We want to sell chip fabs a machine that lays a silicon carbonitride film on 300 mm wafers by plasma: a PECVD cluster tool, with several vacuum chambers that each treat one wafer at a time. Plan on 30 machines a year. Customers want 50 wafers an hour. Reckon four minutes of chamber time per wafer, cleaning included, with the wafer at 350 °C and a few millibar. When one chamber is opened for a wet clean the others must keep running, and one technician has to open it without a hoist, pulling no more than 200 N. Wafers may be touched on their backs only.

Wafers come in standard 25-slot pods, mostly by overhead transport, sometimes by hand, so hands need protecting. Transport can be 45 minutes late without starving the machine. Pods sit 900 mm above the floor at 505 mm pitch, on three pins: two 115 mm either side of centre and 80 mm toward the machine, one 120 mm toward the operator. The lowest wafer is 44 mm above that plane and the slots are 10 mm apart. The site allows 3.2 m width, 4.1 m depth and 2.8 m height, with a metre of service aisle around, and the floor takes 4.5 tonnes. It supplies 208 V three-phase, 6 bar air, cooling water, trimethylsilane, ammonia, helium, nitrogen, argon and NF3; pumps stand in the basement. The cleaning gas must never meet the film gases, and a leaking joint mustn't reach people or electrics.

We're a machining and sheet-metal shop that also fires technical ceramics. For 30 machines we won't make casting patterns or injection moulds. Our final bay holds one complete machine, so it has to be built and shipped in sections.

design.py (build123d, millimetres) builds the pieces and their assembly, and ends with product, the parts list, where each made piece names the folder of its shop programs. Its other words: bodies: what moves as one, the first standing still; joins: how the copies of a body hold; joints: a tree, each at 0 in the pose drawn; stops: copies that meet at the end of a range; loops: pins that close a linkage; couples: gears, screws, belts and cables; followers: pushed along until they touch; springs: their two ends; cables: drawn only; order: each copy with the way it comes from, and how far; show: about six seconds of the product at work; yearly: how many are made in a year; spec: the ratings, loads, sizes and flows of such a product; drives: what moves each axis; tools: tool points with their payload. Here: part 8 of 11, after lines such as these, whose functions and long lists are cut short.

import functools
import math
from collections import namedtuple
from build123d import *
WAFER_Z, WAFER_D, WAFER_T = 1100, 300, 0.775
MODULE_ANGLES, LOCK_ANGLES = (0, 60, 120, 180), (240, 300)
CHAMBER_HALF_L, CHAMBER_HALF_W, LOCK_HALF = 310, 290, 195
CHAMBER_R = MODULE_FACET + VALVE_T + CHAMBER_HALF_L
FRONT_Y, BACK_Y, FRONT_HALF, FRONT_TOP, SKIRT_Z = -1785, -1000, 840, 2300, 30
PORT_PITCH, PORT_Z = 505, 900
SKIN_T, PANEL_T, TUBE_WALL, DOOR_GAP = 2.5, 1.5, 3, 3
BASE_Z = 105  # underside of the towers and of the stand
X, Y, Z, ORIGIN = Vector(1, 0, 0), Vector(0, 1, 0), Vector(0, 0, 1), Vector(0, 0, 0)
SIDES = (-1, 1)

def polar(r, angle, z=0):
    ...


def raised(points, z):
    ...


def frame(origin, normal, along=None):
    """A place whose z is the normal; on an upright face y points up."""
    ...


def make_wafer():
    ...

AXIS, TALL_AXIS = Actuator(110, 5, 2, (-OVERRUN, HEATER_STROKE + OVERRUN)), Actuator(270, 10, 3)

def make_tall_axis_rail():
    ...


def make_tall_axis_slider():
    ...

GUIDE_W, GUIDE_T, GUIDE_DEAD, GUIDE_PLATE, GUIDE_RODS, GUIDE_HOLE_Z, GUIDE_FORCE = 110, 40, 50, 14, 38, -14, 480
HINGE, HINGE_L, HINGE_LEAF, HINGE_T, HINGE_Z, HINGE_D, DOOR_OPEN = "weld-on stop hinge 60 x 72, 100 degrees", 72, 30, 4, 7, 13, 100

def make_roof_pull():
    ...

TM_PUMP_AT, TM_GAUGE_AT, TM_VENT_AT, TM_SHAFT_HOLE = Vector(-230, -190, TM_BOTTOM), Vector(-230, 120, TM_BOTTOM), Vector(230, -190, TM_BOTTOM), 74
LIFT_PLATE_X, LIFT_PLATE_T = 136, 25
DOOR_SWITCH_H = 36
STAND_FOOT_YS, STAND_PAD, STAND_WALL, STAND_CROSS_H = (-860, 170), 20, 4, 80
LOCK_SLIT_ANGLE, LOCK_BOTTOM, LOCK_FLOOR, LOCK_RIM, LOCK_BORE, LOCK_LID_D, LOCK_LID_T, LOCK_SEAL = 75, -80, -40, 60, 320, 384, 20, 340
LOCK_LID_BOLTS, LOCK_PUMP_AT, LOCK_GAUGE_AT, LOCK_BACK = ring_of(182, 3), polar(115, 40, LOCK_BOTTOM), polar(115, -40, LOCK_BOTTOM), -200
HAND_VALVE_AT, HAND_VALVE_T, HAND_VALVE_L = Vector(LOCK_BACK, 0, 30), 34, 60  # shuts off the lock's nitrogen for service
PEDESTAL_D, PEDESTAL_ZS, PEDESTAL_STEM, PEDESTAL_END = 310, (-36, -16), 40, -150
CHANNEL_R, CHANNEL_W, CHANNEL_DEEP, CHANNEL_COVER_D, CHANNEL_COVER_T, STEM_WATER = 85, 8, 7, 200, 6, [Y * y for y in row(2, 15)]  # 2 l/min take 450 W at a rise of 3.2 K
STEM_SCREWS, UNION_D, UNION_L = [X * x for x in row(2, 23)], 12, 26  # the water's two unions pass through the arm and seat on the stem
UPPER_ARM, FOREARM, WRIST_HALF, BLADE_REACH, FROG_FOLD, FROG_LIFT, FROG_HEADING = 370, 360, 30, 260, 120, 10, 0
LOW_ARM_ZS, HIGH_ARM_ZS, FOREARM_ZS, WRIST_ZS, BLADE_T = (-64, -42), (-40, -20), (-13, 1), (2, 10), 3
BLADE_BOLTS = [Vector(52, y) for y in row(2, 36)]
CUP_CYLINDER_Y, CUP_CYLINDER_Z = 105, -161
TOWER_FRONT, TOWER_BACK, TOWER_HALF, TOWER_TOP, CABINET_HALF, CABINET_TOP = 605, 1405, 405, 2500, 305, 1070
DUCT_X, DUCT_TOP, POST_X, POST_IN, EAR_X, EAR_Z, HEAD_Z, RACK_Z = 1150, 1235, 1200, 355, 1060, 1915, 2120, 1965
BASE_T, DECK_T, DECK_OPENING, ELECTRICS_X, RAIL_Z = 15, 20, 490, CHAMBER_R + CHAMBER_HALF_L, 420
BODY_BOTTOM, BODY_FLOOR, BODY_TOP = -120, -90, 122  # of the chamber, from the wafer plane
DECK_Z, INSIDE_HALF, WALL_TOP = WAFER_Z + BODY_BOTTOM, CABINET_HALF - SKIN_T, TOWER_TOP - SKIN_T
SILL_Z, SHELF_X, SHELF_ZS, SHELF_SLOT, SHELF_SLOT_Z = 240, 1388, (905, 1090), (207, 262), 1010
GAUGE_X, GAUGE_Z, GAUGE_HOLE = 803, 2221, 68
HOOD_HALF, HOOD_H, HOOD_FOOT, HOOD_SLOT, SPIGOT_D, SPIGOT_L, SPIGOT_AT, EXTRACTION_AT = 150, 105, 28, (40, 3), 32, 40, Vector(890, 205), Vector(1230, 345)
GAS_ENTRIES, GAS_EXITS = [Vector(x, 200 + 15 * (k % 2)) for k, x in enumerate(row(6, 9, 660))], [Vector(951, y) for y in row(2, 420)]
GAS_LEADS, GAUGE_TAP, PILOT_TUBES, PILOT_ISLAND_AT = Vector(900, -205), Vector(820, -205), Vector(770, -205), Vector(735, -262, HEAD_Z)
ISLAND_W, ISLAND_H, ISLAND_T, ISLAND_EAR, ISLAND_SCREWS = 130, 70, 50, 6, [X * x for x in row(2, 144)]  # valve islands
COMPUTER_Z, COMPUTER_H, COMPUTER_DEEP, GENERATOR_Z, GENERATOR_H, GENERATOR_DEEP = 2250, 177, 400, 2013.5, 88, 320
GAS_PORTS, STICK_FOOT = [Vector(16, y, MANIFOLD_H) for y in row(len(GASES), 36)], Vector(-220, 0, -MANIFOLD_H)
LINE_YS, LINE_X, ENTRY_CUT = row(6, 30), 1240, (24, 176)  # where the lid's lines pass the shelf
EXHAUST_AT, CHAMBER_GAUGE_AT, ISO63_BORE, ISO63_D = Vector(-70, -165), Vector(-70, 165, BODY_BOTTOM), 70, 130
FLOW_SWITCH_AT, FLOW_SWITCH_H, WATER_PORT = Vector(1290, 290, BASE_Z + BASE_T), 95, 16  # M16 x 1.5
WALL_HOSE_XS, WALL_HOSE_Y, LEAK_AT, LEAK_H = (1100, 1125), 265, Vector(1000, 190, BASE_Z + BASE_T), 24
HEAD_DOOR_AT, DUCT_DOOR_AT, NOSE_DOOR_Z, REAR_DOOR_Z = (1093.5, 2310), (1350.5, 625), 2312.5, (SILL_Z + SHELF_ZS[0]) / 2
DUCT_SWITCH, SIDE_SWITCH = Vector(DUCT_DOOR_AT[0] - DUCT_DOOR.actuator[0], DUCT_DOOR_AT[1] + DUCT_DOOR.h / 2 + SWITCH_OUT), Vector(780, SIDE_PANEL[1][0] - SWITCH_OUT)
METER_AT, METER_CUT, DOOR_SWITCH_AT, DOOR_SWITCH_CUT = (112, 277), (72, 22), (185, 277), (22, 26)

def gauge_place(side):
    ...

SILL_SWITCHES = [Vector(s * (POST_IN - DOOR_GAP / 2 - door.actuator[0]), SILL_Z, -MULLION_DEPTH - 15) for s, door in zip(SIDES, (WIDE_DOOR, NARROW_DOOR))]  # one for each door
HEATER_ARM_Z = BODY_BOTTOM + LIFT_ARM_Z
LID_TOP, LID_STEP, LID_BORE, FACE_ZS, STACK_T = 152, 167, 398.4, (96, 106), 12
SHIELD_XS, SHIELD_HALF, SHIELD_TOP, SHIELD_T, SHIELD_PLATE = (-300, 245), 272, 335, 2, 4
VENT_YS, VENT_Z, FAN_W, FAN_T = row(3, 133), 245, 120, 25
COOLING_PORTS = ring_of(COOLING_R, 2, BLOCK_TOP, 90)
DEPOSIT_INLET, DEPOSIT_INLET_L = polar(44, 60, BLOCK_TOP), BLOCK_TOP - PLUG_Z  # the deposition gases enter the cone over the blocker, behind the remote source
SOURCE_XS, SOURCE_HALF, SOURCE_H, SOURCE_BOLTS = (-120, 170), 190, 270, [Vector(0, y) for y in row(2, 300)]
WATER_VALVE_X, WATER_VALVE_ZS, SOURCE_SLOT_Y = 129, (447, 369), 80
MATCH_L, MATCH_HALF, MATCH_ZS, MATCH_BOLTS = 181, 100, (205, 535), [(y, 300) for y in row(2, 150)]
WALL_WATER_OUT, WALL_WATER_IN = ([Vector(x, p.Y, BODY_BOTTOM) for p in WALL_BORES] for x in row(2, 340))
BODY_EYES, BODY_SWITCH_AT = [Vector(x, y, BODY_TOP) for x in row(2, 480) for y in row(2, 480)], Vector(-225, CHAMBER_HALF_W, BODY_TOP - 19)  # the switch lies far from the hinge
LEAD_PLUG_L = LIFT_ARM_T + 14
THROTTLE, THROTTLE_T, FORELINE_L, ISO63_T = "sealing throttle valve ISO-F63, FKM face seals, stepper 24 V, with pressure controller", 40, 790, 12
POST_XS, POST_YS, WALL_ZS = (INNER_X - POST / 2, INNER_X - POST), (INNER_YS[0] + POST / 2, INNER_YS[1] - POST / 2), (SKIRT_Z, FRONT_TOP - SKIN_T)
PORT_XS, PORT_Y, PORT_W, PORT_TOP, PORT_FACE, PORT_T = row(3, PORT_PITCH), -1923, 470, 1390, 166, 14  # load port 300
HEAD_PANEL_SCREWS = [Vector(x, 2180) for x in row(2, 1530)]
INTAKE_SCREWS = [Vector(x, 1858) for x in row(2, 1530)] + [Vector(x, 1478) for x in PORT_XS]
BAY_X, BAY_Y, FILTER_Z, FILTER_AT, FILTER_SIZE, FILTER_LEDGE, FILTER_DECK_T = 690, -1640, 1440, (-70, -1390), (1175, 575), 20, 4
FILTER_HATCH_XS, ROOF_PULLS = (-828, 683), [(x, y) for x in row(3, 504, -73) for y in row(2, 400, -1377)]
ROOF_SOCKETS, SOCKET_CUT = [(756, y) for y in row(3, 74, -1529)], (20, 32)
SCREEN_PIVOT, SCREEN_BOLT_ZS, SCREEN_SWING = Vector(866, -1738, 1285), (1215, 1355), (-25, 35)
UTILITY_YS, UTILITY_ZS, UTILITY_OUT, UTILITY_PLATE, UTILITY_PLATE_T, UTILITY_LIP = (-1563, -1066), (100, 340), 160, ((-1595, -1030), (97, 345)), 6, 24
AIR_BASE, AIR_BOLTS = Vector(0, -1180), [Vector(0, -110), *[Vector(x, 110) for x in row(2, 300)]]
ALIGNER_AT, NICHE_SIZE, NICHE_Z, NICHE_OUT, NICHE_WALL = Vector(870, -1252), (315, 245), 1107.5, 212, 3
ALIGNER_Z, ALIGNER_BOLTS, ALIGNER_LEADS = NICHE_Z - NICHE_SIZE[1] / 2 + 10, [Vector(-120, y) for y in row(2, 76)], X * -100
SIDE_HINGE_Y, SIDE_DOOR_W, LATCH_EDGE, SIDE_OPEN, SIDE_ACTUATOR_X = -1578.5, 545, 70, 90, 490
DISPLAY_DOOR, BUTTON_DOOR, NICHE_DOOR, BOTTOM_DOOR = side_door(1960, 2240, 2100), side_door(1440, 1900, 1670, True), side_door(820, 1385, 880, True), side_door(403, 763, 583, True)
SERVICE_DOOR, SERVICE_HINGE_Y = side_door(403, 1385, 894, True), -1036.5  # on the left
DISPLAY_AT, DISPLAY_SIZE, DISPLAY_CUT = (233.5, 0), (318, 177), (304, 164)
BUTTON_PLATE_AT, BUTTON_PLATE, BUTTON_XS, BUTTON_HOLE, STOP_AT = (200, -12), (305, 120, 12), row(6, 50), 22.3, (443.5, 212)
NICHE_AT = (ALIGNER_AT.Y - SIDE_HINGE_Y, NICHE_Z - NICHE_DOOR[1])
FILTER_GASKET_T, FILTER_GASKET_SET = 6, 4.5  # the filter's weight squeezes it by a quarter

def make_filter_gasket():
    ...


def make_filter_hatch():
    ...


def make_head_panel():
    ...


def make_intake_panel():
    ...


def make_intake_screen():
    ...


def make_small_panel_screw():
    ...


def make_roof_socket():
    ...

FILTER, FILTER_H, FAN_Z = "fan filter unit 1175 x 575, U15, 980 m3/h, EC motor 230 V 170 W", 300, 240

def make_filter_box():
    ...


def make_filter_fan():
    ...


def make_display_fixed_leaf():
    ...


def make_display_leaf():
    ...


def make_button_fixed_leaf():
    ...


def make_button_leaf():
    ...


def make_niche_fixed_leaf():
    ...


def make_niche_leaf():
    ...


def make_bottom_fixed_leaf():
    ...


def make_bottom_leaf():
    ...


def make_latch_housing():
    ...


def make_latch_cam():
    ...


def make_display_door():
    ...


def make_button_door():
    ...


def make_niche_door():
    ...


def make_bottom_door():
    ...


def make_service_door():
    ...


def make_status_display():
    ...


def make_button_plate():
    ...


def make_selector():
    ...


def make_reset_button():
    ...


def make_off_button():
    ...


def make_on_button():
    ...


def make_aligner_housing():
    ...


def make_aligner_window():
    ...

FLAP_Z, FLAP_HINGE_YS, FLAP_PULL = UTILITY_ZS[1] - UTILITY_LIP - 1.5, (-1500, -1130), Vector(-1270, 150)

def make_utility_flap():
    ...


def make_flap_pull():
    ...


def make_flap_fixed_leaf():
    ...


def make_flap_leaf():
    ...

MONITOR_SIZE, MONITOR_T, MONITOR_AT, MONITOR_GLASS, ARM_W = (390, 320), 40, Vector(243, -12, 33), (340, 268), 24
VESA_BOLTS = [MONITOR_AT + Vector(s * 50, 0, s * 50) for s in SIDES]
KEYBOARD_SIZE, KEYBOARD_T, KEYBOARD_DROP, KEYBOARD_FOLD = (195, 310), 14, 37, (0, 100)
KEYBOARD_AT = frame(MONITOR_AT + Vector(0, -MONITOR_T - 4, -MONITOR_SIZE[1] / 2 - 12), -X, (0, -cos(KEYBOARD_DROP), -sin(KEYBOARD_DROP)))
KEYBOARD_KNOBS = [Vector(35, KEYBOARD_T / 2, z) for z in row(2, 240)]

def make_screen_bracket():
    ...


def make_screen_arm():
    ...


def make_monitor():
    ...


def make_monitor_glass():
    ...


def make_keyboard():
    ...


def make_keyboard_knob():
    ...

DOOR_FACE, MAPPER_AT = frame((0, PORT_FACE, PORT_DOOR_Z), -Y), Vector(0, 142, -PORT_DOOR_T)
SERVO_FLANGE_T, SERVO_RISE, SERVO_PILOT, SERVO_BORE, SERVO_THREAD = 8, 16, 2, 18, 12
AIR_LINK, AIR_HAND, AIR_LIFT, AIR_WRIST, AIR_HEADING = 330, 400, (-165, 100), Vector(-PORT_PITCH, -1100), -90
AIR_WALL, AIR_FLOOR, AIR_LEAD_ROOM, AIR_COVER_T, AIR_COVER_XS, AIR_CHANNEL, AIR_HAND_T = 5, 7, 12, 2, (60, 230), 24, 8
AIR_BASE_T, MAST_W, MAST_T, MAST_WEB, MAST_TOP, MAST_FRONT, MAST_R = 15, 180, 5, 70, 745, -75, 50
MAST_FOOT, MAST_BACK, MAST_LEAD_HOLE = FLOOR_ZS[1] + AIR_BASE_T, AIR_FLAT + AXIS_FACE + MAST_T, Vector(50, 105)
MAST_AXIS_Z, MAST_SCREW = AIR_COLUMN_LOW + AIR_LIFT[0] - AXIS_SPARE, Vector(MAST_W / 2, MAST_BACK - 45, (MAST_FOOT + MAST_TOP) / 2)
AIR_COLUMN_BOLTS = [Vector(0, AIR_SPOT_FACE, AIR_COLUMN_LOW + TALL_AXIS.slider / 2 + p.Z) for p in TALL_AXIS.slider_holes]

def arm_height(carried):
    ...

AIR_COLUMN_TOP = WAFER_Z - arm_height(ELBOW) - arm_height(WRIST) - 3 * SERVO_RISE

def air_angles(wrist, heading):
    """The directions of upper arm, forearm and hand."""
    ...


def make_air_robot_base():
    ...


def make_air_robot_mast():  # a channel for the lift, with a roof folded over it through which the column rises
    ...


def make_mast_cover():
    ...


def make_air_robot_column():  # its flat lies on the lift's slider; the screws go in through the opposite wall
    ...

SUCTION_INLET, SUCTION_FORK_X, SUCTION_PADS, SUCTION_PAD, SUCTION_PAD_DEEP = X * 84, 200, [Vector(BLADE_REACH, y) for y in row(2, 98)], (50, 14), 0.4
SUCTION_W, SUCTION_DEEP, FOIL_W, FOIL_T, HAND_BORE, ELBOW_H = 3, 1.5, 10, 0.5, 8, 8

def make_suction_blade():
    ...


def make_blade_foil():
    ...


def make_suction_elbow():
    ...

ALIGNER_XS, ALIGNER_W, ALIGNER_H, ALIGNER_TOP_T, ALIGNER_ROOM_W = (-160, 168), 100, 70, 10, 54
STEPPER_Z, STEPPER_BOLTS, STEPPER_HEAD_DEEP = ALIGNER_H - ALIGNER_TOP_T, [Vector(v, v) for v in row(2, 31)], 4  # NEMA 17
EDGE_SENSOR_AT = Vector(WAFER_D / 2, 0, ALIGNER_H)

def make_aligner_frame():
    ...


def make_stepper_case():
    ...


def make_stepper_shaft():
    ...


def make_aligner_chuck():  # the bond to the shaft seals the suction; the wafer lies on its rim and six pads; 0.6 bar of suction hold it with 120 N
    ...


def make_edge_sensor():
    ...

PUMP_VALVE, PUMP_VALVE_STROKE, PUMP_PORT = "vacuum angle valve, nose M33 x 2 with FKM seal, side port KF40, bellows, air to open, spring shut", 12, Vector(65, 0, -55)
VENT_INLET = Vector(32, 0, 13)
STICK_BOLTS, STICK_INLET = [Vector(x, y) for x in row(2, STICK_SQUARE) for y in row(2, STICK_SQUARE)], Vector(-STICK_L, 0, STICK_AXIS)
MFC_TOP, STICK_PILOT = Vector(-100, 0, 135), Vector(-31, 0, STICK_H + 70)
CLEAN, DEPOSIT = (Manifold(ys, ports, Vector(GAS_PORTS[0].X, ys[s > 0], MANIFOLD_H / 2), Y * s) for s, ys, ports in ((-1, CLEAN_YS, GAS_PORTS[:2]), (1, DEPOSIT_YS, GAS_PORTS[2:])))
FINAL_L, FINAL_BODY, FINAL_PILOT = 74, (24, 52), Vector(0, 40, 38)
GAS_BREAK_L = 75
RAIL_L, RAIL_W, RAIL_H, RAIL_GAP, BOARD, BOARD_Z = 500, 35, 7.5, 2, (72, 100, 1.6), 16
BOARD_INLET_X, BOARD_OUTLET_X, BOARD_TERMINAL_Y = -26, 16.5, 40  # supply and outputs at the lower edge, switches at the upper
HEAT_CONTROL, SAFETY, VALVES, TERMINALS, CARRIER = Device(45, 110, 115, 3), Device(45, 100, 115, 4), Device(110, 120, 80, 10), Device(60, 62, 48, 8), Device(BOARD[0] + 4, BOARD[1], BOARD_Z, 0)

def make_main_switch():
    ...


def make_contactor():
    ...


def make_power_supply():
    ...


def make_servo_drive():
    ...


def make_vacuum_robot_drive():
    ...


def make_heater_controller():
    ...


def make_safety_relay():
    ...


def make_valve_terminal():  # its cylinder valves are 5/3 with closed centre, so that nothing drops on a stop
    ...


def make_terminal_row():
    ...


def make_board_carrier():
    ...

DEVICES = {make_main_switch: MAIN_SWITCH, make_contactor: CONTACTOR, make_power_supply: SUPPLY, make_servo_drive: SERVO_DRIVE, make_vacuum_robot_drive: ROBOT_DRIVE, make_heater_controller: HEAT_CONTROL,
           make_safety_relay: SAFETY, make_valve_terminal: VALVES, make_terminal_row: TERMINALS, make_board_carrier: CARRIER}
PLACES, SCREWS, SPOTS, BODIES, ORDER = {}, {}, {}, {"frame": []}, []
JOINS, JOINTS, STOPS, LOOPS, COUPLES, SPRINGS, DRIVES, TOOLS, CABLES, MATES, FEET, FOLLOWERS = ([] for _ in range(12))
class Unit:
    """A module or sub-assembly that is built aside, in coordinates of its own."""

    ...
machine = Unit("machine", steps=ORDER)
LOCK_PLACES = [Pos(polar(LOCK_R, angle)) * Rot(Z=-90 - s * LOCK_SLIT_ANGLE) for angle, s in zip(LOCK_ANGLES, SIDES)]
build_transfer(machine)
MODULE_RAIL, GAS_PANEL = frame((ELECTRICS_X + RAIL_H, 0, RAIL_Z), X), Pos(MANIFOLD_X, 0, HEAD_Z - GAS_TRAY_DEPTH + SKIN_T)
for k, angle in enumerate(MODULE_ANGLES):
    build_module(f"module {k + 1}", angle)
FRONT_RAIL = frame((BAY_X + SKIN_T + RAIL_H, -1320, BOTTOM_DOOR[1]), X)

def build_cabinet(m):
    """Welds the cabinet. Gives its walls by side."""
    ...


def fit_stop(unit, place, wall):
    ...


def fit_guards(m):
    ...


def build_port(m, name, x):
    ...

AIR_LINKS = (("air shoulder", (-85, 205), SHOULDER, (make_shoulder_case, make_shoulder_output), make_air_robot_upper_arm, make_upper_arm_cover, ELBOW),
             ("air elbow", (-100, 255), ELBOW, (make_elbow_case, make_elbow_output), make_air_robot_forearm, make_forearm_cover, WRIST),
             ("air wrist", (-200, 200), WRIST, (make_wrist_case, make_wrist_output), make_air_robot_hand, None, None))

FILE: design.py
def build_air_robot(m):
    lift, angles = "air lift", air_angles(AIR_WRIST, AIR_HEADING)
    robot = m.aside("robot", Pos(AIR_BASE))
    base = robot.fit(make_air_robot_base)
    robot.fit(make_air_robot_mast, frame(Y * MAST_BACK, Y), weld=base)
    robot.actuator(lift, TALL_AXIS, (make_tall_axis_rail, make_tall_axis_slider), Pos(0, MAST_BACK - MAST_T, MAST_AXIS_Z) * Rot(Z=-90), -AIR_LIFT[0], AIR_LIFT, 500, -Y)
    robot.screws(8, 16, [(0, MAST_BACK, MAST_AXIS_Z + p.Z) for p in TALL_AXIS.rail_holes], Y)
    carrier = robot.view(body=lift)
    carrier.fit(make_air_robot_column, way=[Y * -0.5, Z * 500])
    carrier.screws(6, 20, AIR_COLUMN_BOLTS, -Y, then=[Y * -150])
    robot.fit(make_mast_cover, way=-Y)
    for s in SIDES:
        robot.screws(5, 8, [(s * (MAST_SCREW.X + AIR_COVER_T), MAST_SCREW.Y, MAST_SCREW.Z)], X * s)
    seat, heading = carrier.view(Pos(Z=AIR_COLUMN_TOP)), 0
    for (name, limits, size, halves, make, cover, carried), angle in zip(AIR_LINKS, angles):
        arm = seat.view(Pos(Z=SERVO_RISE) * Rot(Z=angle - heading), name)
        seat.step(parts := [seat.copy(halves[0]), arm.copy(halves[1], Pos(Z=-SERVO_RISE))], Z, 100)
        seat.screws(size.screw, 4 * size.screw, raised(size.case_bolts, SERVO_FLANGE_T), Z)
        seat.joint(name, "hinge", seat.body, Z * SERVO_FLANGE_T / 2, Z, limits)
        seat.drive(name, parts, size.rated, 180, size.peak)
        arm.fit(make)
        arm.screws(size.screw, 12, raised(size.output_bolts, AIR_FLOOR if carried else AIR_HAND_T), Z, then=[Z * 100])
        SPOTS[name] = seat, arm
        if carried:
            arm.fit(cover, Pos(Z=arm_height(carried)))
            arm.screws(4, 10, [(x, 0, arm_height(carried) + AIR_COVER_T) for x in AIR_COVER_XS], Z)
            seat, heading = arm.view(Pos(AIR_LINK, 0, arm_height(carried))), angle
    m.put(robot, [Z * 30, Y * -150, Z * 2400])
    m.screws(10, 25, raised([AIR_BASE + p for p in AIR_BOLTS], MAST_FOOT), Z, then=[Z * 700, Y * -300, Z * 1700])
    hand = m.view(arm.place * Pos(X=AIR_HAND - BLADE_REACH), arm.body)
    own = hand.aside("blade")
    blade = own.fit(make_suction_blade)
    own.fit(make_blade_foil, Pos(Z=FOIL_T - BLADE_T), -Z, 20, glue=blade)
    own.fit(make_suction_elbow, Pos(SUCTION_INLET), Z, 20, glue=blade)
    hand.put(own, [Z * -20, X * -60, Y * -900])
    hand.screws(4, 10, raised(BLADE_BOLTS, -BLADE_T), -Z, then=[Y * -900])
    hand.fit(make_wafer, Pos(X=BLADE_REACH), [Z * 30, X * -100, Y * -900], rests=blade)
    TOOLS.append({"on": blade, "at": hand.at(X * BLADE_REACH), "payload_kg": 0.13})


def fit_aligner(m):
    own = m.aside("aligner", Pos(ALIGNER_AT + Z * ALIGNER_Z))
    own.fit(make_aligner_frame)
    own.step(parts := [own.copy(make_stepper_case, Pos(Z=STEPPER_Z)), own.copy(make_stepper_shaft, Pos(Z=STEPPER_Z), "aligner")], -Z, 100)
    own.screws(3, 10, raised(STEPPER_BOLTS, ALIGNER_H - STEPPER_HEAD_DEEP), Z)
    own.fit(make_aligner_chuck, travel=30, body="aligner", glue=parts[1])
    own.fit(make_edge_sensor, Pos(EDGE_SENSOR_AT), Z, 30)
    m.put(own, [Z * 5, X * 400])
    m.view(own.place).screws(6, 12, raised(ALIGNER_BOLTS, -SKIN_T), -Z, then=[X * 400])
    own.joint("aligner", "hinge", "frame", Z * ALIGNER_H, Z)
    own.drive("aligner", parts, 0.3, 360)


def dress_display_door(unit, leaf):
    unit.fit(make_status_display, Pos(DISPLAY_AT), Z, 60, snap=leaf)


def dress_button_door(unit, leaf):
    own = unit.view(Pos(*BUTTON_PLATE_AT, BUTTON_PLATE[2]))
    plate = own.fit(make_button_plate, weld=leaf)
    for make, x in zip((make_selector, make_reset_button, make_selector, make_selector, make_off_button, make_on_button), BUTTON_XS):
        own.fit(make, Pos(X=x), Z, 80, snap=plate)


def dress_niche_door(unit, leaf):
    housing = unit.fit(make_aligner_housing, Pos(NICHE_AT), glue=leaf)
    unit.fit(make_aligner_window, Pos(*NICHE_AT, NICHE_OUT), glue=housing)
    fit_stop(unit, Pos(STOP_AT), leaf)


def hang_flap(m, hood):
    own = m.aside("flap", frame((FRONT_HALF + UTILITY_OUT, 0, 0), X), "utility flap")
    flap = own.fit(make_utility_flap, Pos(sum(UTILITY_YS) / 2, (FLAP_Z - 1.5 + UTILITY_ZS[0]) / 2))
    own.fit(make_flap_pull, Pos(FLAP_PULL), glue=flap)
    for y in FLAP_HINGE_YS:
        place = Pos(y, FLAP_Z) * Rot(Z=-90)
        own.step(hinge := [own.copy(make_flap_fixed_leaf, place, "frame"), own.copy(make_flap_leaf, place)], Z, 60)
        JOINS.extend([[hinge[0], hood, "glue"], [hinge[1], flap, "glue"]])
    m.put(own, X)
    own.joint(own.body, "hinge", "frame", (y, FLAP_Z, HINGE_Z), -X, (0, DOOR_OPEN), [hinge, hinge], holds_by="hand")


def fit_console(m):
    own = m.view(Pos(SCREEN_PIVOT), "screen arm")
    own.step(arm := [own.copy(make_screen_bracket, body="frame"), own.copy(make_screen_arm)], X)
    m.screws(6, 16, [(FRONT_HALF + 6, POST_YS[0], z) for z in SCREEN_BOLT_ZS], X)
    own.joint("screen arm", "hinge", "frame", ORIGIN, Z, SCREEN_SWING, [arm, arm], holds_by=arm)
    own.step(parts := [own.copy(make_monitor), own.copy(make_keyboard, KEYBOARD_AT, "keyboard"), own.copy(make_monitor_glass, frame(MONITOR_AT - Y * MONITOR_T, -Y))], -Y)
    own.join(parts[2], glue=parts[0])
    own.screws(4, 12, [p + Y * 4 for p in VESA_BOLTS], Y)
    keys = own.view(KEYBOARD_AT, "keyboard")
    keys.joint("keyboard", "hinge", "screen arm", ORIGIN, Z, KEYBOARD_FOLD, [parts[:2]] * 2, holds_by=parts[:2])
    for p in KEYBOARD_KNOBS:
        keys.fit(make_keyboard_knob, frame(p, Y), Y, 12)


def close_cabinet(m, walls):
    SPOTS[m.name] = m.view(FRONT_RAIL).devices(walls["rail"], make_vacuum_robot_drive, make_safety_relay)
    gasket = m.fit(make_filter_gasket, Pos(*FILTER_AT, FILTER_Z), Z, 900, glue=walls["deck"])
    own = m.view(Pos(*FILTER_AT, FILTER_Z + FILTER_GASKET_SET))
    own.step(parts := [own.copy(make_filter_box), own.copy(make_filter_fan, Pos(Z=FAN_Z), "filter fan")], Z, 900)
    own.join(parts[0], rests=gasket)
    own.joint("filter fan", "hinge", "frame", Z * FAN_Z, Z)
    own.drive("filter fan", parts, 1.1, 8400)
    for at in ROOF_SOCKETS:
        m.fit(make_roof_socket, Pos(*at, FRONT_TOP), Z, 60, snap=walls["roof"])
    own = m.view(Pos(Z=WALL_ZS[1] + PANEL_T))
    hatch = own.fit(make_filter_hatch, rests=[walls["front"], walls["back"]])
    for at in ROOF_PULLS:
        own.fit(make_roof_pull, Pos(at) * Rot(Z=90), Z, 60, snap=hatch)
    front = m.view(frame(Y * (FRONT_Y - SKIN_T), -Y))
    intake = front.aside("intake")
    panel = intake.fit(make_intake_panel)
    intake.fit(make_intake_screen, Pos(Z=-SKIN_T), -Z, weld=panel)
    front.put(intake, Z, 600)
    front.fit(make_head_panel)
    for p in HEAD_PANEL_SCREWS + INTAKE_SCREWS:
        front.fit(make_small_panel_screw, Pos(p), Z, 20)
    latch = (make_latch_housing, make_latch_cam)
    for name, make, (size, z), leaves, dress, more in (
            ("display door", make_display_door, DISPLAY_DOOR, (make_display_fixed_leaf, make_display_leaf), dress_display_door, {}),
            ("button door", make_button_door, BUTTON_DOOR, (make_button_fixed_leaf, make_button_leaf), dress_button_door, {}),
            ("aligner door", make_niche_door, NICHE_DOOR, (make_niche_fixed_leaf, make_niche_leaf), dress_niche_door, {"screen arm": SCREEN_SWING[0]}),
            ("bottom door", make_bottom_door, BOTTOM_DOOR, (make_bottom_fixed_leaf, make_bottom_leaf), None, {})):
        m.view(frame(X * FRONT_HALF, X)).door(name, make, size, Pos(SIDE_HINGE_Y, z), walls[1], leaves, latch, dress, more)
    m.view(frame(X * -FRONT_HALF, -X)).door("service door", make_service_door, SERVICE_DOOR[0], Pos(-SERVICE_HINGE_Y, SERVICE_DOOR[1]), walls[-1], (make_niche_fixed_leaf, make_niche_leaf), latch)
    hang_flap(m, walls["hood"])
    fit_console(m)


def build_front_end(machine):
    m = Unit("front end")
    walls = build_cabinet(m)
    fit_guards(m)
    for k, x in enumerate(PORT_XS):
        stage, door, port = build_port(m, f"port {k + 1}", x)
    MATES.extend([[stage, "load port", port.at(Z * PORT_Z), [0, 0, 1]], [door, "port door", port.at(DOOR_FACE.position), [0, -1, 0]]])
    build_air_robot(m)
    fit_aligner(m)
    machine.put(m, -Y, 400)
    close_cabinet(Unit(m.name, steps=machine.steps), walls)


build_front_end(machine)

# ================================================================ Cables, hoses and pipes
POWER, SIGNAL, AIR, WATER, GAS, COAX = "black rubber", "#6a6a6a plastic", "#2848c8 plastic", "#a9b6c6 plastic", "stainless steel", "#2a2a2a plastic"
EARTH = "#8db81e plastic"  # green and yellow
NITROGEN_TEE = Vector(0, -700, 65)


def wire_rail(m, rail, spots, special):
    """From the main switch to the contactor and the supply, and on to what they feed; from the interlock back to the contactor's coil."""
    own, interlock = m.view(rail), make_board_carrier if make_board_carrier in spots else special
    runs = [(make_main_switch, make_contactor, 10, POWER), (make_main_switch, make_power_supply, 6, POWER), (make_contactor, make_servo_drive, 6, POWER), (make_contactor, make_vacuum_robot_drive, 6, POWER),
            (make_contactor, make_heater_controller, 6, POWER), (make_power_supply, make_valve_terminal, 5, SIGNAL), (make_power_supply, make_terminal_row, 5, SIGNAL),
            (make_terminal_row, interlock, 5, SIGNAL), (interlock, make_contactor, 4, SIGNAL), (interlock, make_valve_terminal, 4, SIGNAL)]
    for k, (source, load, d, finish) in enumerate(run for run in runs if run[1] in spots):
        side = -1 if make_board_carrier in (source, load) else 1
        start, end = (Vector(spots[make] + x, -BOARD_TERMINAL_Y, BOARD_Z + BOARD[2] + 1) if make is make_board_carrier else Vector(spots[make] + 3 * k - 12, side * DEVICES[make].height / 2, BOARD_Z + 1)
                      for make, x in ((source, BOARD_OUTLET_X), (load, BOARD_INLET_X)))
        level = side * (95 + 7 * (k if side > 0 else k - 7))
        first, last = ([p, p + Z * 7] if make is make_board_carrier else [p] for p, make in ((start, source), (end, load)))  # over the carrier's lip
        own.line(d, finish, *first, (start.X, level, first[-1].Z), (end.X, level, last[-1].Z), *last[::-1])
    earth = Vector(spots[make_terminal_row] - 24, -TERMINALS.height / 2, 8)
    own.line(4, EARTH, earth, earth - Y * 50, (earth.X, earth.Y - 50, -RAIL_H))

def wire_module(name, angle):
    m, spots, lid = Unit(name, Rot(Z=angle)), SPOTS[name], name + " lid"
    wire_rail(m, MODULE_RAIL, spots, make_heater_controller)
    post_y, floor_z, chamber = (TOWER_HALF + POST_IN) / 2, BASE_Z - 40, Vector(CHAMBER_R, 0, WAFER_Z)
    switch, contactor, drive, heat, valves, terminals = (spots[make] for make in (make_main_switch, make_contactor, make_servo_drive, make_heater_controller, make_valve_terminal, make_terminal_row))
    m.line(22, POWER, (1265, switch, floor_z), (1265, switch, RAIL_Z - 45))
    m.line(8, AIR, (1265, valves, floor_z), (1265, valves, RAIL_Z - 60))

    def riser(d, finish, x, side, start, *end):
        m.line(d, finish, *start, (x, side * post_y, Vector(start[-1]).Z), (x, side * post_y, 2110), *end)

    rack, computer = TOWER_BACK - GENERATOR_DEEP, TOWER_BACK - COMPUTER_DEEP

    def to_generator(y):
        """Over its top, and down through the plug box to an angled plug or coupling."""
        return [(rack + 40, y, 2088), (rack - 60, y, 2088), (rack - 60, y, GENERATOR_Z - 14), (rack, y, GENERATOR_Z - 14)]

    riser(12, POWER, 1290, -1, [(1290, contactor, RAIL_Z + 60), (1290, contactor, 570)], (1290, -280, 2110), *to_generator(-180))
    riser(8, POWER, 1325, -1, [(1260, switch, RAIL_Z + 45), (1260, switch, 610), (1325, switch, 610)], (1325, -280, 2130), (955, -280, 2130), (955, -190, COMPUTER_Z), (computer, -190, COMPUTER_Z))
    m.line(5, SIGNAL, (computer, -60, COMPUTER_Z), (computer - 25, -60, COMPUTER_Z), (computer - 25, -240, COMPUTER_Z), (computer - 25, -240, 2140), (rack + 80, -240, 2140), (rack + 80, -240, 2088), *to_generator(-60))
    riser(8, SIGNAL, 1310, -1, [(1250, terminals, RAIL_Z + 30), (1250, terminals, 590), (1310, terminals, 590)], (1310, -290, 2140), (970, -290, 2140), (970, -150, COMPUTER_Z), (computer, -150, COMPUTER_Z))
    for k, port in enumerate(GAS_PORTS):
        x, y, z, entry = 1326 + 10 * k, 274 - 9 * k, 2135 + 8 * k, GAS_ENTRIES[k]
        inlet = (GAS_PANEL * Pos(port + STICK_INLET)).position
        riser(6.35, GAS, x, 1, [(x - 25, 190, floor_z), (x - 25, 190, 200), (x, 260, 200)], (x, post_y, z + 20), (x, y, z + 20), (entry.X, y, z + 20), entry + Z * (z + 20), entry + Z * inlet.Z, (entry.X, inlet.Y, inlet.Z), inlet)
    m.line(SPIGOT_D, GAS, SPIGOT_AT + Z * (HEAD_Z + SPIGOT_L), SPIGOT_AT + Z * 2400, (1300, 320, 2400), (1300, 320, 2200), (1300, post_y, 2020), (1300, post_y, 700), EXTRACTION_AT + Z * 450, EXTRACTION_AT + Z * floor_z)  # the gas box's extraction

    def to_lid(d, finish, y, *start):
        m.line(d, finish, *start, (LINE_X, y, 940), (LINE_X, y, SHELF_ZS[1] + 20), lid, (LINE_X - 10, y, WAFER_Z + LID_STEP + 15), (CHAMBER_R + SHIELD_XS[1], y, WAFER_Z + LID_STEP + 15))

    m.line(10, COAX, *to_generator(-120)[::-1], (1250, -post_y, 2095), (1250, -post_y, 870), (LINE_X, -LINE_YS[-1], 870), (LINE_X, LINE_YS[0], SHELF_ZS[1] + 20), lid, (LINE_X, LINE_YS[0], WAFER_Z + MATCH_ZS[0]))
    to_lid(12, POWER, LINE_YS[1], (1270, contactor, RAIL_Z + 60), (1270, contactor, 700), (LINE_X, LINE_YS[1], 800))
    m.line(4, SIGNAL, (1240, terminals, RAIL_Z + 31), (1240, terminals, 820), (LINE_X, LINE_YS[0] + 7, 900), (LINE_X, LINE_YS[0] + 7, SHELF_ZS[1] + 20), lid, (LINE_X + 20, LINE_YS[0] + 7, WAFER_Z + MATCH_ZS[0]))
    riser(10, WATER, 1262, 1, [(1262, 180, floor_z), (1262, 180, 170)], (1262, 290, 2105), *to_generator(120))
    to_lid(10, POWER, LINE_YS[2], *to_generator(160)[::-1], (1276, 290, 2092), (1276, post_y, 2092), (1276, post_y, 850), (LINE_X, LINE_YS[2], 850))
    to_lid(10, POWER, LINE_YS[3], FLOW_SWITCH_AT + Z * FLOW_SWITCH_H, FLOW_SWITCH_AT + Z * 680, (LINE_X, LINE_YS[3], 830))
    for s, manifold, hole, x, y in zip(SIDES, (CLEAN, DEPOSIT), GAS_EXITS, (1345, LINE_X), LINE_YS[4:]):  # down different posts
        outlet, level = (GAS_PANEL * Pos(manifold.outlet + manifold.way * FINAL_L)).position, HEAD_Z + 18 + 16 * (s < 0)
        to_lid(8, GAS, y, outlet, hole + Z * outlet.Z, hole + Z * level, (990, s * 250, level), (x, s * 260, level), (x, s * post_y, level), (x, s * post_y, 880 + 5 * s), (LINE_X, y, 880 + 5 * s))
    top = m.view(Pos(chamber), lid)
    for y, z, finish in zip(LINE_YS[1:], (60, 100, 140, 220), (POWER, WATER, WATER, GAS)):
        past = y + SOURCE_SLOT_Y - sum(LINE_YS[1:5]) / 4  # clear of the RF strap
        way_in = [(SHIELD_XS[1], y, LID_STEP + 15), (236, y, LID_STEP + 15), (236, past, 240)]
        if y == LINE_YS[3]:  # the source's water goes home through the gas block
            near, far = COOLING_PORTS[::-1]
            top.line(8, finish, *way_in, (120, 160, 265), far + Z * 54, far)
            way_in = [near, near + Z * 80, (120, -60, 291)]
        top.line(8, finish, *way_in, (SOURCE_XS[1] + 14, past, 300), (SOURCE_XS[1] + 14, past, SHIELD_TOP + z), (SOURCE_XS[1], past, SHIELD_TOP + z))
    y, inlet = LINE_YS[-1], DEPOSIT_INLET + Z * GAS_BREAK_L
    top.line(8, GAS, (SHIELD_XS[1], y, LID_STEP + 15), (236, y, LID_STEP + 15), (232, y + 5, 250), inlet + Vector(80, 10, 28), inlet + Z * 28, inlet)
    fans = Vector(SHIELD_XS[0] + SHIELD_T + FAN_T, -VENT_YS[-1] / 2, VENT_Z + 52)
    top.line(4, SIGNAL, (SHIELD_XS[1], LINE_YS[1] - 5, LID_STEP + 15), (236, LINE_YS[1] - 5, LID_STEP + 15), (236, -200, 250), (fans.X + 40, -200, fans.Z), fans + X * 40, fans)
    to_lid(4, SIGNAL, LINE_YS[1] - 5, (1240, terminals + 8, RAIL_Z + 31), (1240, terminals + 8, 800))
    for z, x, end in zip(WATER_VALVE_ZS, (70, 5), (480, 455)):
        y = -SOURCE_HALF - 105
        top.line(8, WATER, (WATER_VALVE_X, y + 15, z), (WATER_VALVE_X, y, z), (x, y + 50, z), (x, y + 50, end), (x, -SOURCE_HALF, end))

    def inward(d, finish, y, height, z, *end, x=1262):
        m.line(d, finish, (x, y, RAIL_Z + height), (x, y, z), (1165, y, z), (1165, end[0][1], z), *end)

    inward(8, POWER, drive, 75, 620, (1120, -70, 620), (960, -70, 460), (CHAMBER_R + LIFT_PLATE_X - 70, 0, 455))
    inward(10, POWER, heat, 55, 640, (1100, -90, 640), (880, -90, 520), name + " heater", (CHAMBER_R, 0, 560), chamber + Z * HEATER_ARM_Z)
    inward(6, AIR, valves, 60, 660, (1100, 200, 660), (1016, 200, 720), chamber + Vector(LIFT_PLATE_X - 20, CUP_CYLINDER_Y + GUIDE_W / 2, -380))
    inward(5, SIGNAL, valves + 30, 60, 680, (1100, 220, 680), (830, 220, 780), chamber + CHAMBER_GAUGE_AT - Z * 100)
    inward(5, SIGNAL, valves - 30, 60, 700, (1100, -240, 700), (720, -240, 800), chamber + EXHAUST_AT + Vector(-110, 0, BODY_BOTTOM - THROTTLE_T - 22))
    board, switch_at, duct_x, beside = spots[make_board_carrier], chamber + BODY_SWITCH_AT + Y * 42, DUCT_SWITCH.X, (CHAMBER_HALF_W + INSIDE_HALF) / 2
    m.line(4, SIGNAL, (1240, board, RAIL_Z + 40), (1240, board, 840), (1240, beside, 900), (1240, beside, DECK_Z + 10), (612, beside, DECK_Z + 10), (612, 278, DECK_Z + 45),
           (612, 278, CABINET_TOP + 40), switch_at + Vector(0, 20, -60), switch_at + Y * 20, switch_at)

    def to_switch(*end):
        m.line(4, SIGNAL, (1240, board - 12, RAIL_Z + 40), (1240, board - 12, RAIL_Z + 70), (1290, board - 12, RAIL_Z + 70), (1290, board - 12, 320), *end)

    for p in SILL_SWITCHES:
        to_switch((TOWER_BACK + p.Z, p.X, 320), (TOWER_BACK + p.Z, p.X, SILL_Z + DOOR_SWITCH_H))
    duct_end, side_end = Vector(duct_x, SKIN_T + DOOR_SWITCH_H - TOWER_HALF, DUCT_SWITCH.Y), Vector(SIDE_SWITCH.X, DOOR_SWITCH_H - INSIDE_HALF, SIDE_SWITCH.Y)
    to_switch((1290, -335, 320), (duct_x, -345, 400), duct_end + Y * 20, duct_end)
    inward(4, SIGNAL, board - 20, BOARD_TERMINAL_Y, 615, (1140, -235, 615), (1140, -235, 140), (SIDE_SWITCH.X + 150, -250, 140), side_end + Y * 16, side_end, x=1240)
    gauge = gauge_place(1 if angle == MODULE_ANGLES[-1] else -1) * Pos(Z=-40)
    riser(4, SIGNAL, 1275, -1, [(1240, board, RAIL_Z + 40), (1240, board, 560), (1275, board, 560)], (1275, -post_y, 2160), (1275, -300, 2160), (900, -240, 2160), (900, -240, 2300), (900, gauge.position.Y * 0.7, 2300), (850, gauge.position.Y * 0.8, GAUGE_Z), gauge.position)
    tap_end = gauge.position - Z * 14
    m.line(4, AIR, GAUGE_TAP + Z * (HEAD_Z - 10), GAUGE_TAP + Z * (HEAD_Z + HOOD_H + 30), (GAUGE_TAP.X, tap_end.Y * 0.75, HEAD_Z + HOOD_H + 30), (GAUGE_TAP.X, tap_end.Y * 0.85, tap_end.Z), tap_end)
    for s, *ports in zip(SIDES, WALL_WATER_OUT, WALL_WATER_IN):
        for port, x in zip(ports, WALL_HOSE_XS):
            p = chamber + port
            m.line(10, WATER, p, (p.X, p.Y, 780), (x, s * WALL_HOSE_Y, 700 if p.X > CHAMBER_R else 560), (x, s * WALL_HOSE_Y, floor_z))
    under_joints = [Vector(x, y, LEAK_AT.Z + 3) for x, y in ((LEAK_AT.X + 20, LEAK_AT.Y), (1075, LEAK_AT.Y), (1075, 232), (730, 232), (730, -242), (1075, -242))]
    m.line(5, AIR, *under_joints)  # the leak detector's sensing cable
    inward(4, SIGNAL, board + 26, BOARD_TERMINAL_Y, 625, (1140, LEAK_AT.Y, 625), (1140, LEAK_AT.Y, 200), LEAK_AT + Z * 80, LEAK_AT + Z * LEAK_H, x=1240)
    contact = FLOW_SWITCH_AT + Vector(30, 0, 62)
    m.line(4, SIGNAL, (1240, board + 20, RAIL_Z + 40), (1240, board + 20, RAIL_Z + 70), (1290, board + 20, RAIL_Z + 70), (1290, board + 20, 300), (contact.X, contact.Y, 300), contact)
    inward(4, SIGNAL, board + 6, BOARD_TERMINAL_Y, 730, (1100, 190, 730), (815, 190, 800), chamber + CHAMBER_GAUGE_AT + Vector(-15, 0, -100), x=1240)
    m.line(10, "copper", chamber + Vector(LIFT_PLATE_X, 90, BODY_BOTTOM - 300), (990, 90, 600), name + " heater", (915, 30, 620), chamber + Vector(6, 0, HEATER_ARM_Z - LEAD_PLUG_L))  # the RF electrode's earth braid, 25 x 3 flat
    hinge = Vector(TOWER_BACK, DOOR_GAP / 2 - POST_IN, REAR_DOOR_Z)
    plug = chamber + Vector(-6, 0, HEATER_ARM_Z - LEAD_PLUG_L)
    limit_couple = [name + " heater", plug, plug - Z * 70, "frame", (880, -110, 540), (1100, -110, 655), (1250, -110, 655)]
    from_rail = [[(1240, y, RAIL_Z + height), (1240, y, 535)] for y, height in ((board + 13, BOARD_TERMINAL_Y), (terminals, 25))]
    for start, (along, up), deep in ((from_rail[0], METER_AT, 60), (limit_couple, (METER_AT[0] + 20, METER_AT[1]), 60), (from_rail[1], DOOR_SWITCH_AT, 25)):
        end = hinge + Vector(-deep, along, up)
        m.line(4, SIGNAL, *start, hinge + Vector(-60, 30, -40), hinge + Vector(-40, 30, 100), name + " wide door", (end.X - 25, hinge.Y + 60, end.Z - 60), end - X * 25, end)
    beside_sticks, in_tray = 30 - HOOD_HALF, HEAD_Z - 30
    for k, port in enumerate(GAS_PORTS):
        stick, x, hole = (GAS_PANEL * Pos(port + MFC_TOP)).position, 1220 + 6 * k, GAS_LEADS + polar(5.5, 60 * k)
        side = Vector(stick.X + 6 * k - 15, beside_sticks, stick.Z + 8)
        riser(5, SIGNAL, x, -1, [(1280, valves, RAIL_Z + 60), (1280, valves, 545), (x, valves, 545)], (1225, -310, 2150), (930, -260, 2150), hole + Z * 2150, hole + Z * in_tray, (side.X, side.Y, in_tray), side, (side.X, stick.Y, side.Z), (side.X, stick.Y, stick.Z))
    for k, (d, finish, start) in enumerate(((6, AIR, (1275, valves - 20, RAIL_Z + 60)), (5, SIGNAL, (1275, valves + 20, RAIL_Z + 60)), (4, SIGNAL, (1240, board - 28, RAIL_Z + 40)))):  # air, fieldbus, interlock
        x, level, end = 1358 + 8 * k, 515 + 9 * k, PILOT_ISLAND_AT + Vector(ISLAND_W / 2, 12 * k - 24, 40)
        riser(d, finish, x, -1, [start, (*start[:2], level), (x - 25, start[1], level), (x - 25, -330, level)], (x, -post_y, 2145), (x, -325 + 8 * k, 2145), (1000, -325 + 8 * k, 2145), end + X * 40, end)

    def pilot_tube(k, *end):
        start, hole, level = PILOT_ISLAND_AT + Vector(11 * k - 40, 20, ISLAND_T), PILOT_TUBES + polar(6.5, 45 * k), in_tray + 10
        m.line(4, AIR, start, start + Z * 30, hole + Z * (start.Z + 30), hole + Z * level, (hole.X + 40, -170, level), *end)

    for k, port in enumerate(GAS_PORTS):
        end = (GAS_PANEL * Pos(port + STICK_PILOT)).position
        x, over = end.X - 25 + 5 * k, end.Z + 18 + 5 * k
        pilot_tube(k, (x, beside_sticks, in_tray + 10), (x, beside_sticks, over), (end.X, end.Y - 12, over), (end.X, end.Y, end.Z + 10), end)
    clean, deposit = ((GAS_PANEL * frame(p.outlet, p.way) * Pos(FINAL_PILOT)).position for p in (CLEAN, DEPOSIT))
    pilot_tube(6, clean - X * 45, clean - X * 13.5)
    pilot_tube(7, (880, -185, clean.Z), (980, -185, clean.Z), (980, deposit.Y, deposit.Z), deposit + X * 13.5)


def wire_transfer():
    """Forelines and water end at connectors under the stand."""
    m, floor_z, low, behind_bar = Unit("transfer"), BASE_Z - 40, 640, STAND_FOOT_YS[0] + 80
    chamber = Pos(Z=WAFER_Z)
    pumps = [chamber * Pos(TM_PUMP_AT) * Rot(Z=180)]
    for k, (place, s) in enumerate(zip(LOCK_PLACES, SIDES)):
        lock = chamber * place
        pumps.append(lock * Pos(LOCK_PUMP_AT))
        valve, vent = HAND_VALVE_AT - X * HAND_VALVE_T / 2, Z * (LOCK_RIM + LOCK_LID_T + VENT_INLET.Z)
        inlet, riser_top = ((lock * Pos(valve + Y * s * run)).position for run in (HAND_VALVE_L / 2, 60))
        m.line(6.35, GAS, NITROGEN_TEE, (riser_top.X, riser_top.Y, NITROGEN_TEE.Z), riser_top, inlet)
        aside = Y * -s * 60
        m.line(6.35, GAS, *[(lock * Pos(p)).position for p in (valve - Y * s * HAND_VALVE_L / 2, valve + aside, X * valve.X + aside + vent, X * 60 + aside + vent, X * 60 + vent, X * VENT_INLET.X + vent)])
        for n, port in enumerate(STEM_WATER):
            end = (lock * Pos(port + Z * (PEDESTAL_END - UNION_L))).position
            m.line(6, WATER, (s * (200 + 20 * n), -640, floor_z), (s * (200 + 20 * n), -640, low), f"pedestal {k + 1}", (end.X, end.Y, low + 120), end)
    for place in pumps:
        mouth, bend = ((place * Pos(PUMP_PORT + X * run)).position for run in (0, 25 if place is pumps[0] else 110))
        down = [bend - Z * 60, (bend.X, bend.Y, floor_z)] if place is pumps[0] else [bend, (bend.X, bend.Y, low), (bend.X, behind_bar, low - 250), (bend.X, behind_bar, floor_z)]
        m.line(40, GAS, mouth, *down)
    mouth, out = ((chamber * frame(TM_VENT_AT, -Z) * Pos(VENT_INLET + X * run)).position for run in (0, 28))
    m.line(6.35, GAS, NITROGEN_TEE, NITROGEN_TEE + Z * (mouth.Z - NITROGEN_TEE.Z), out, mouth)


GATE_RISER_R = 330  # where the hoses of the gates come up under the chamber
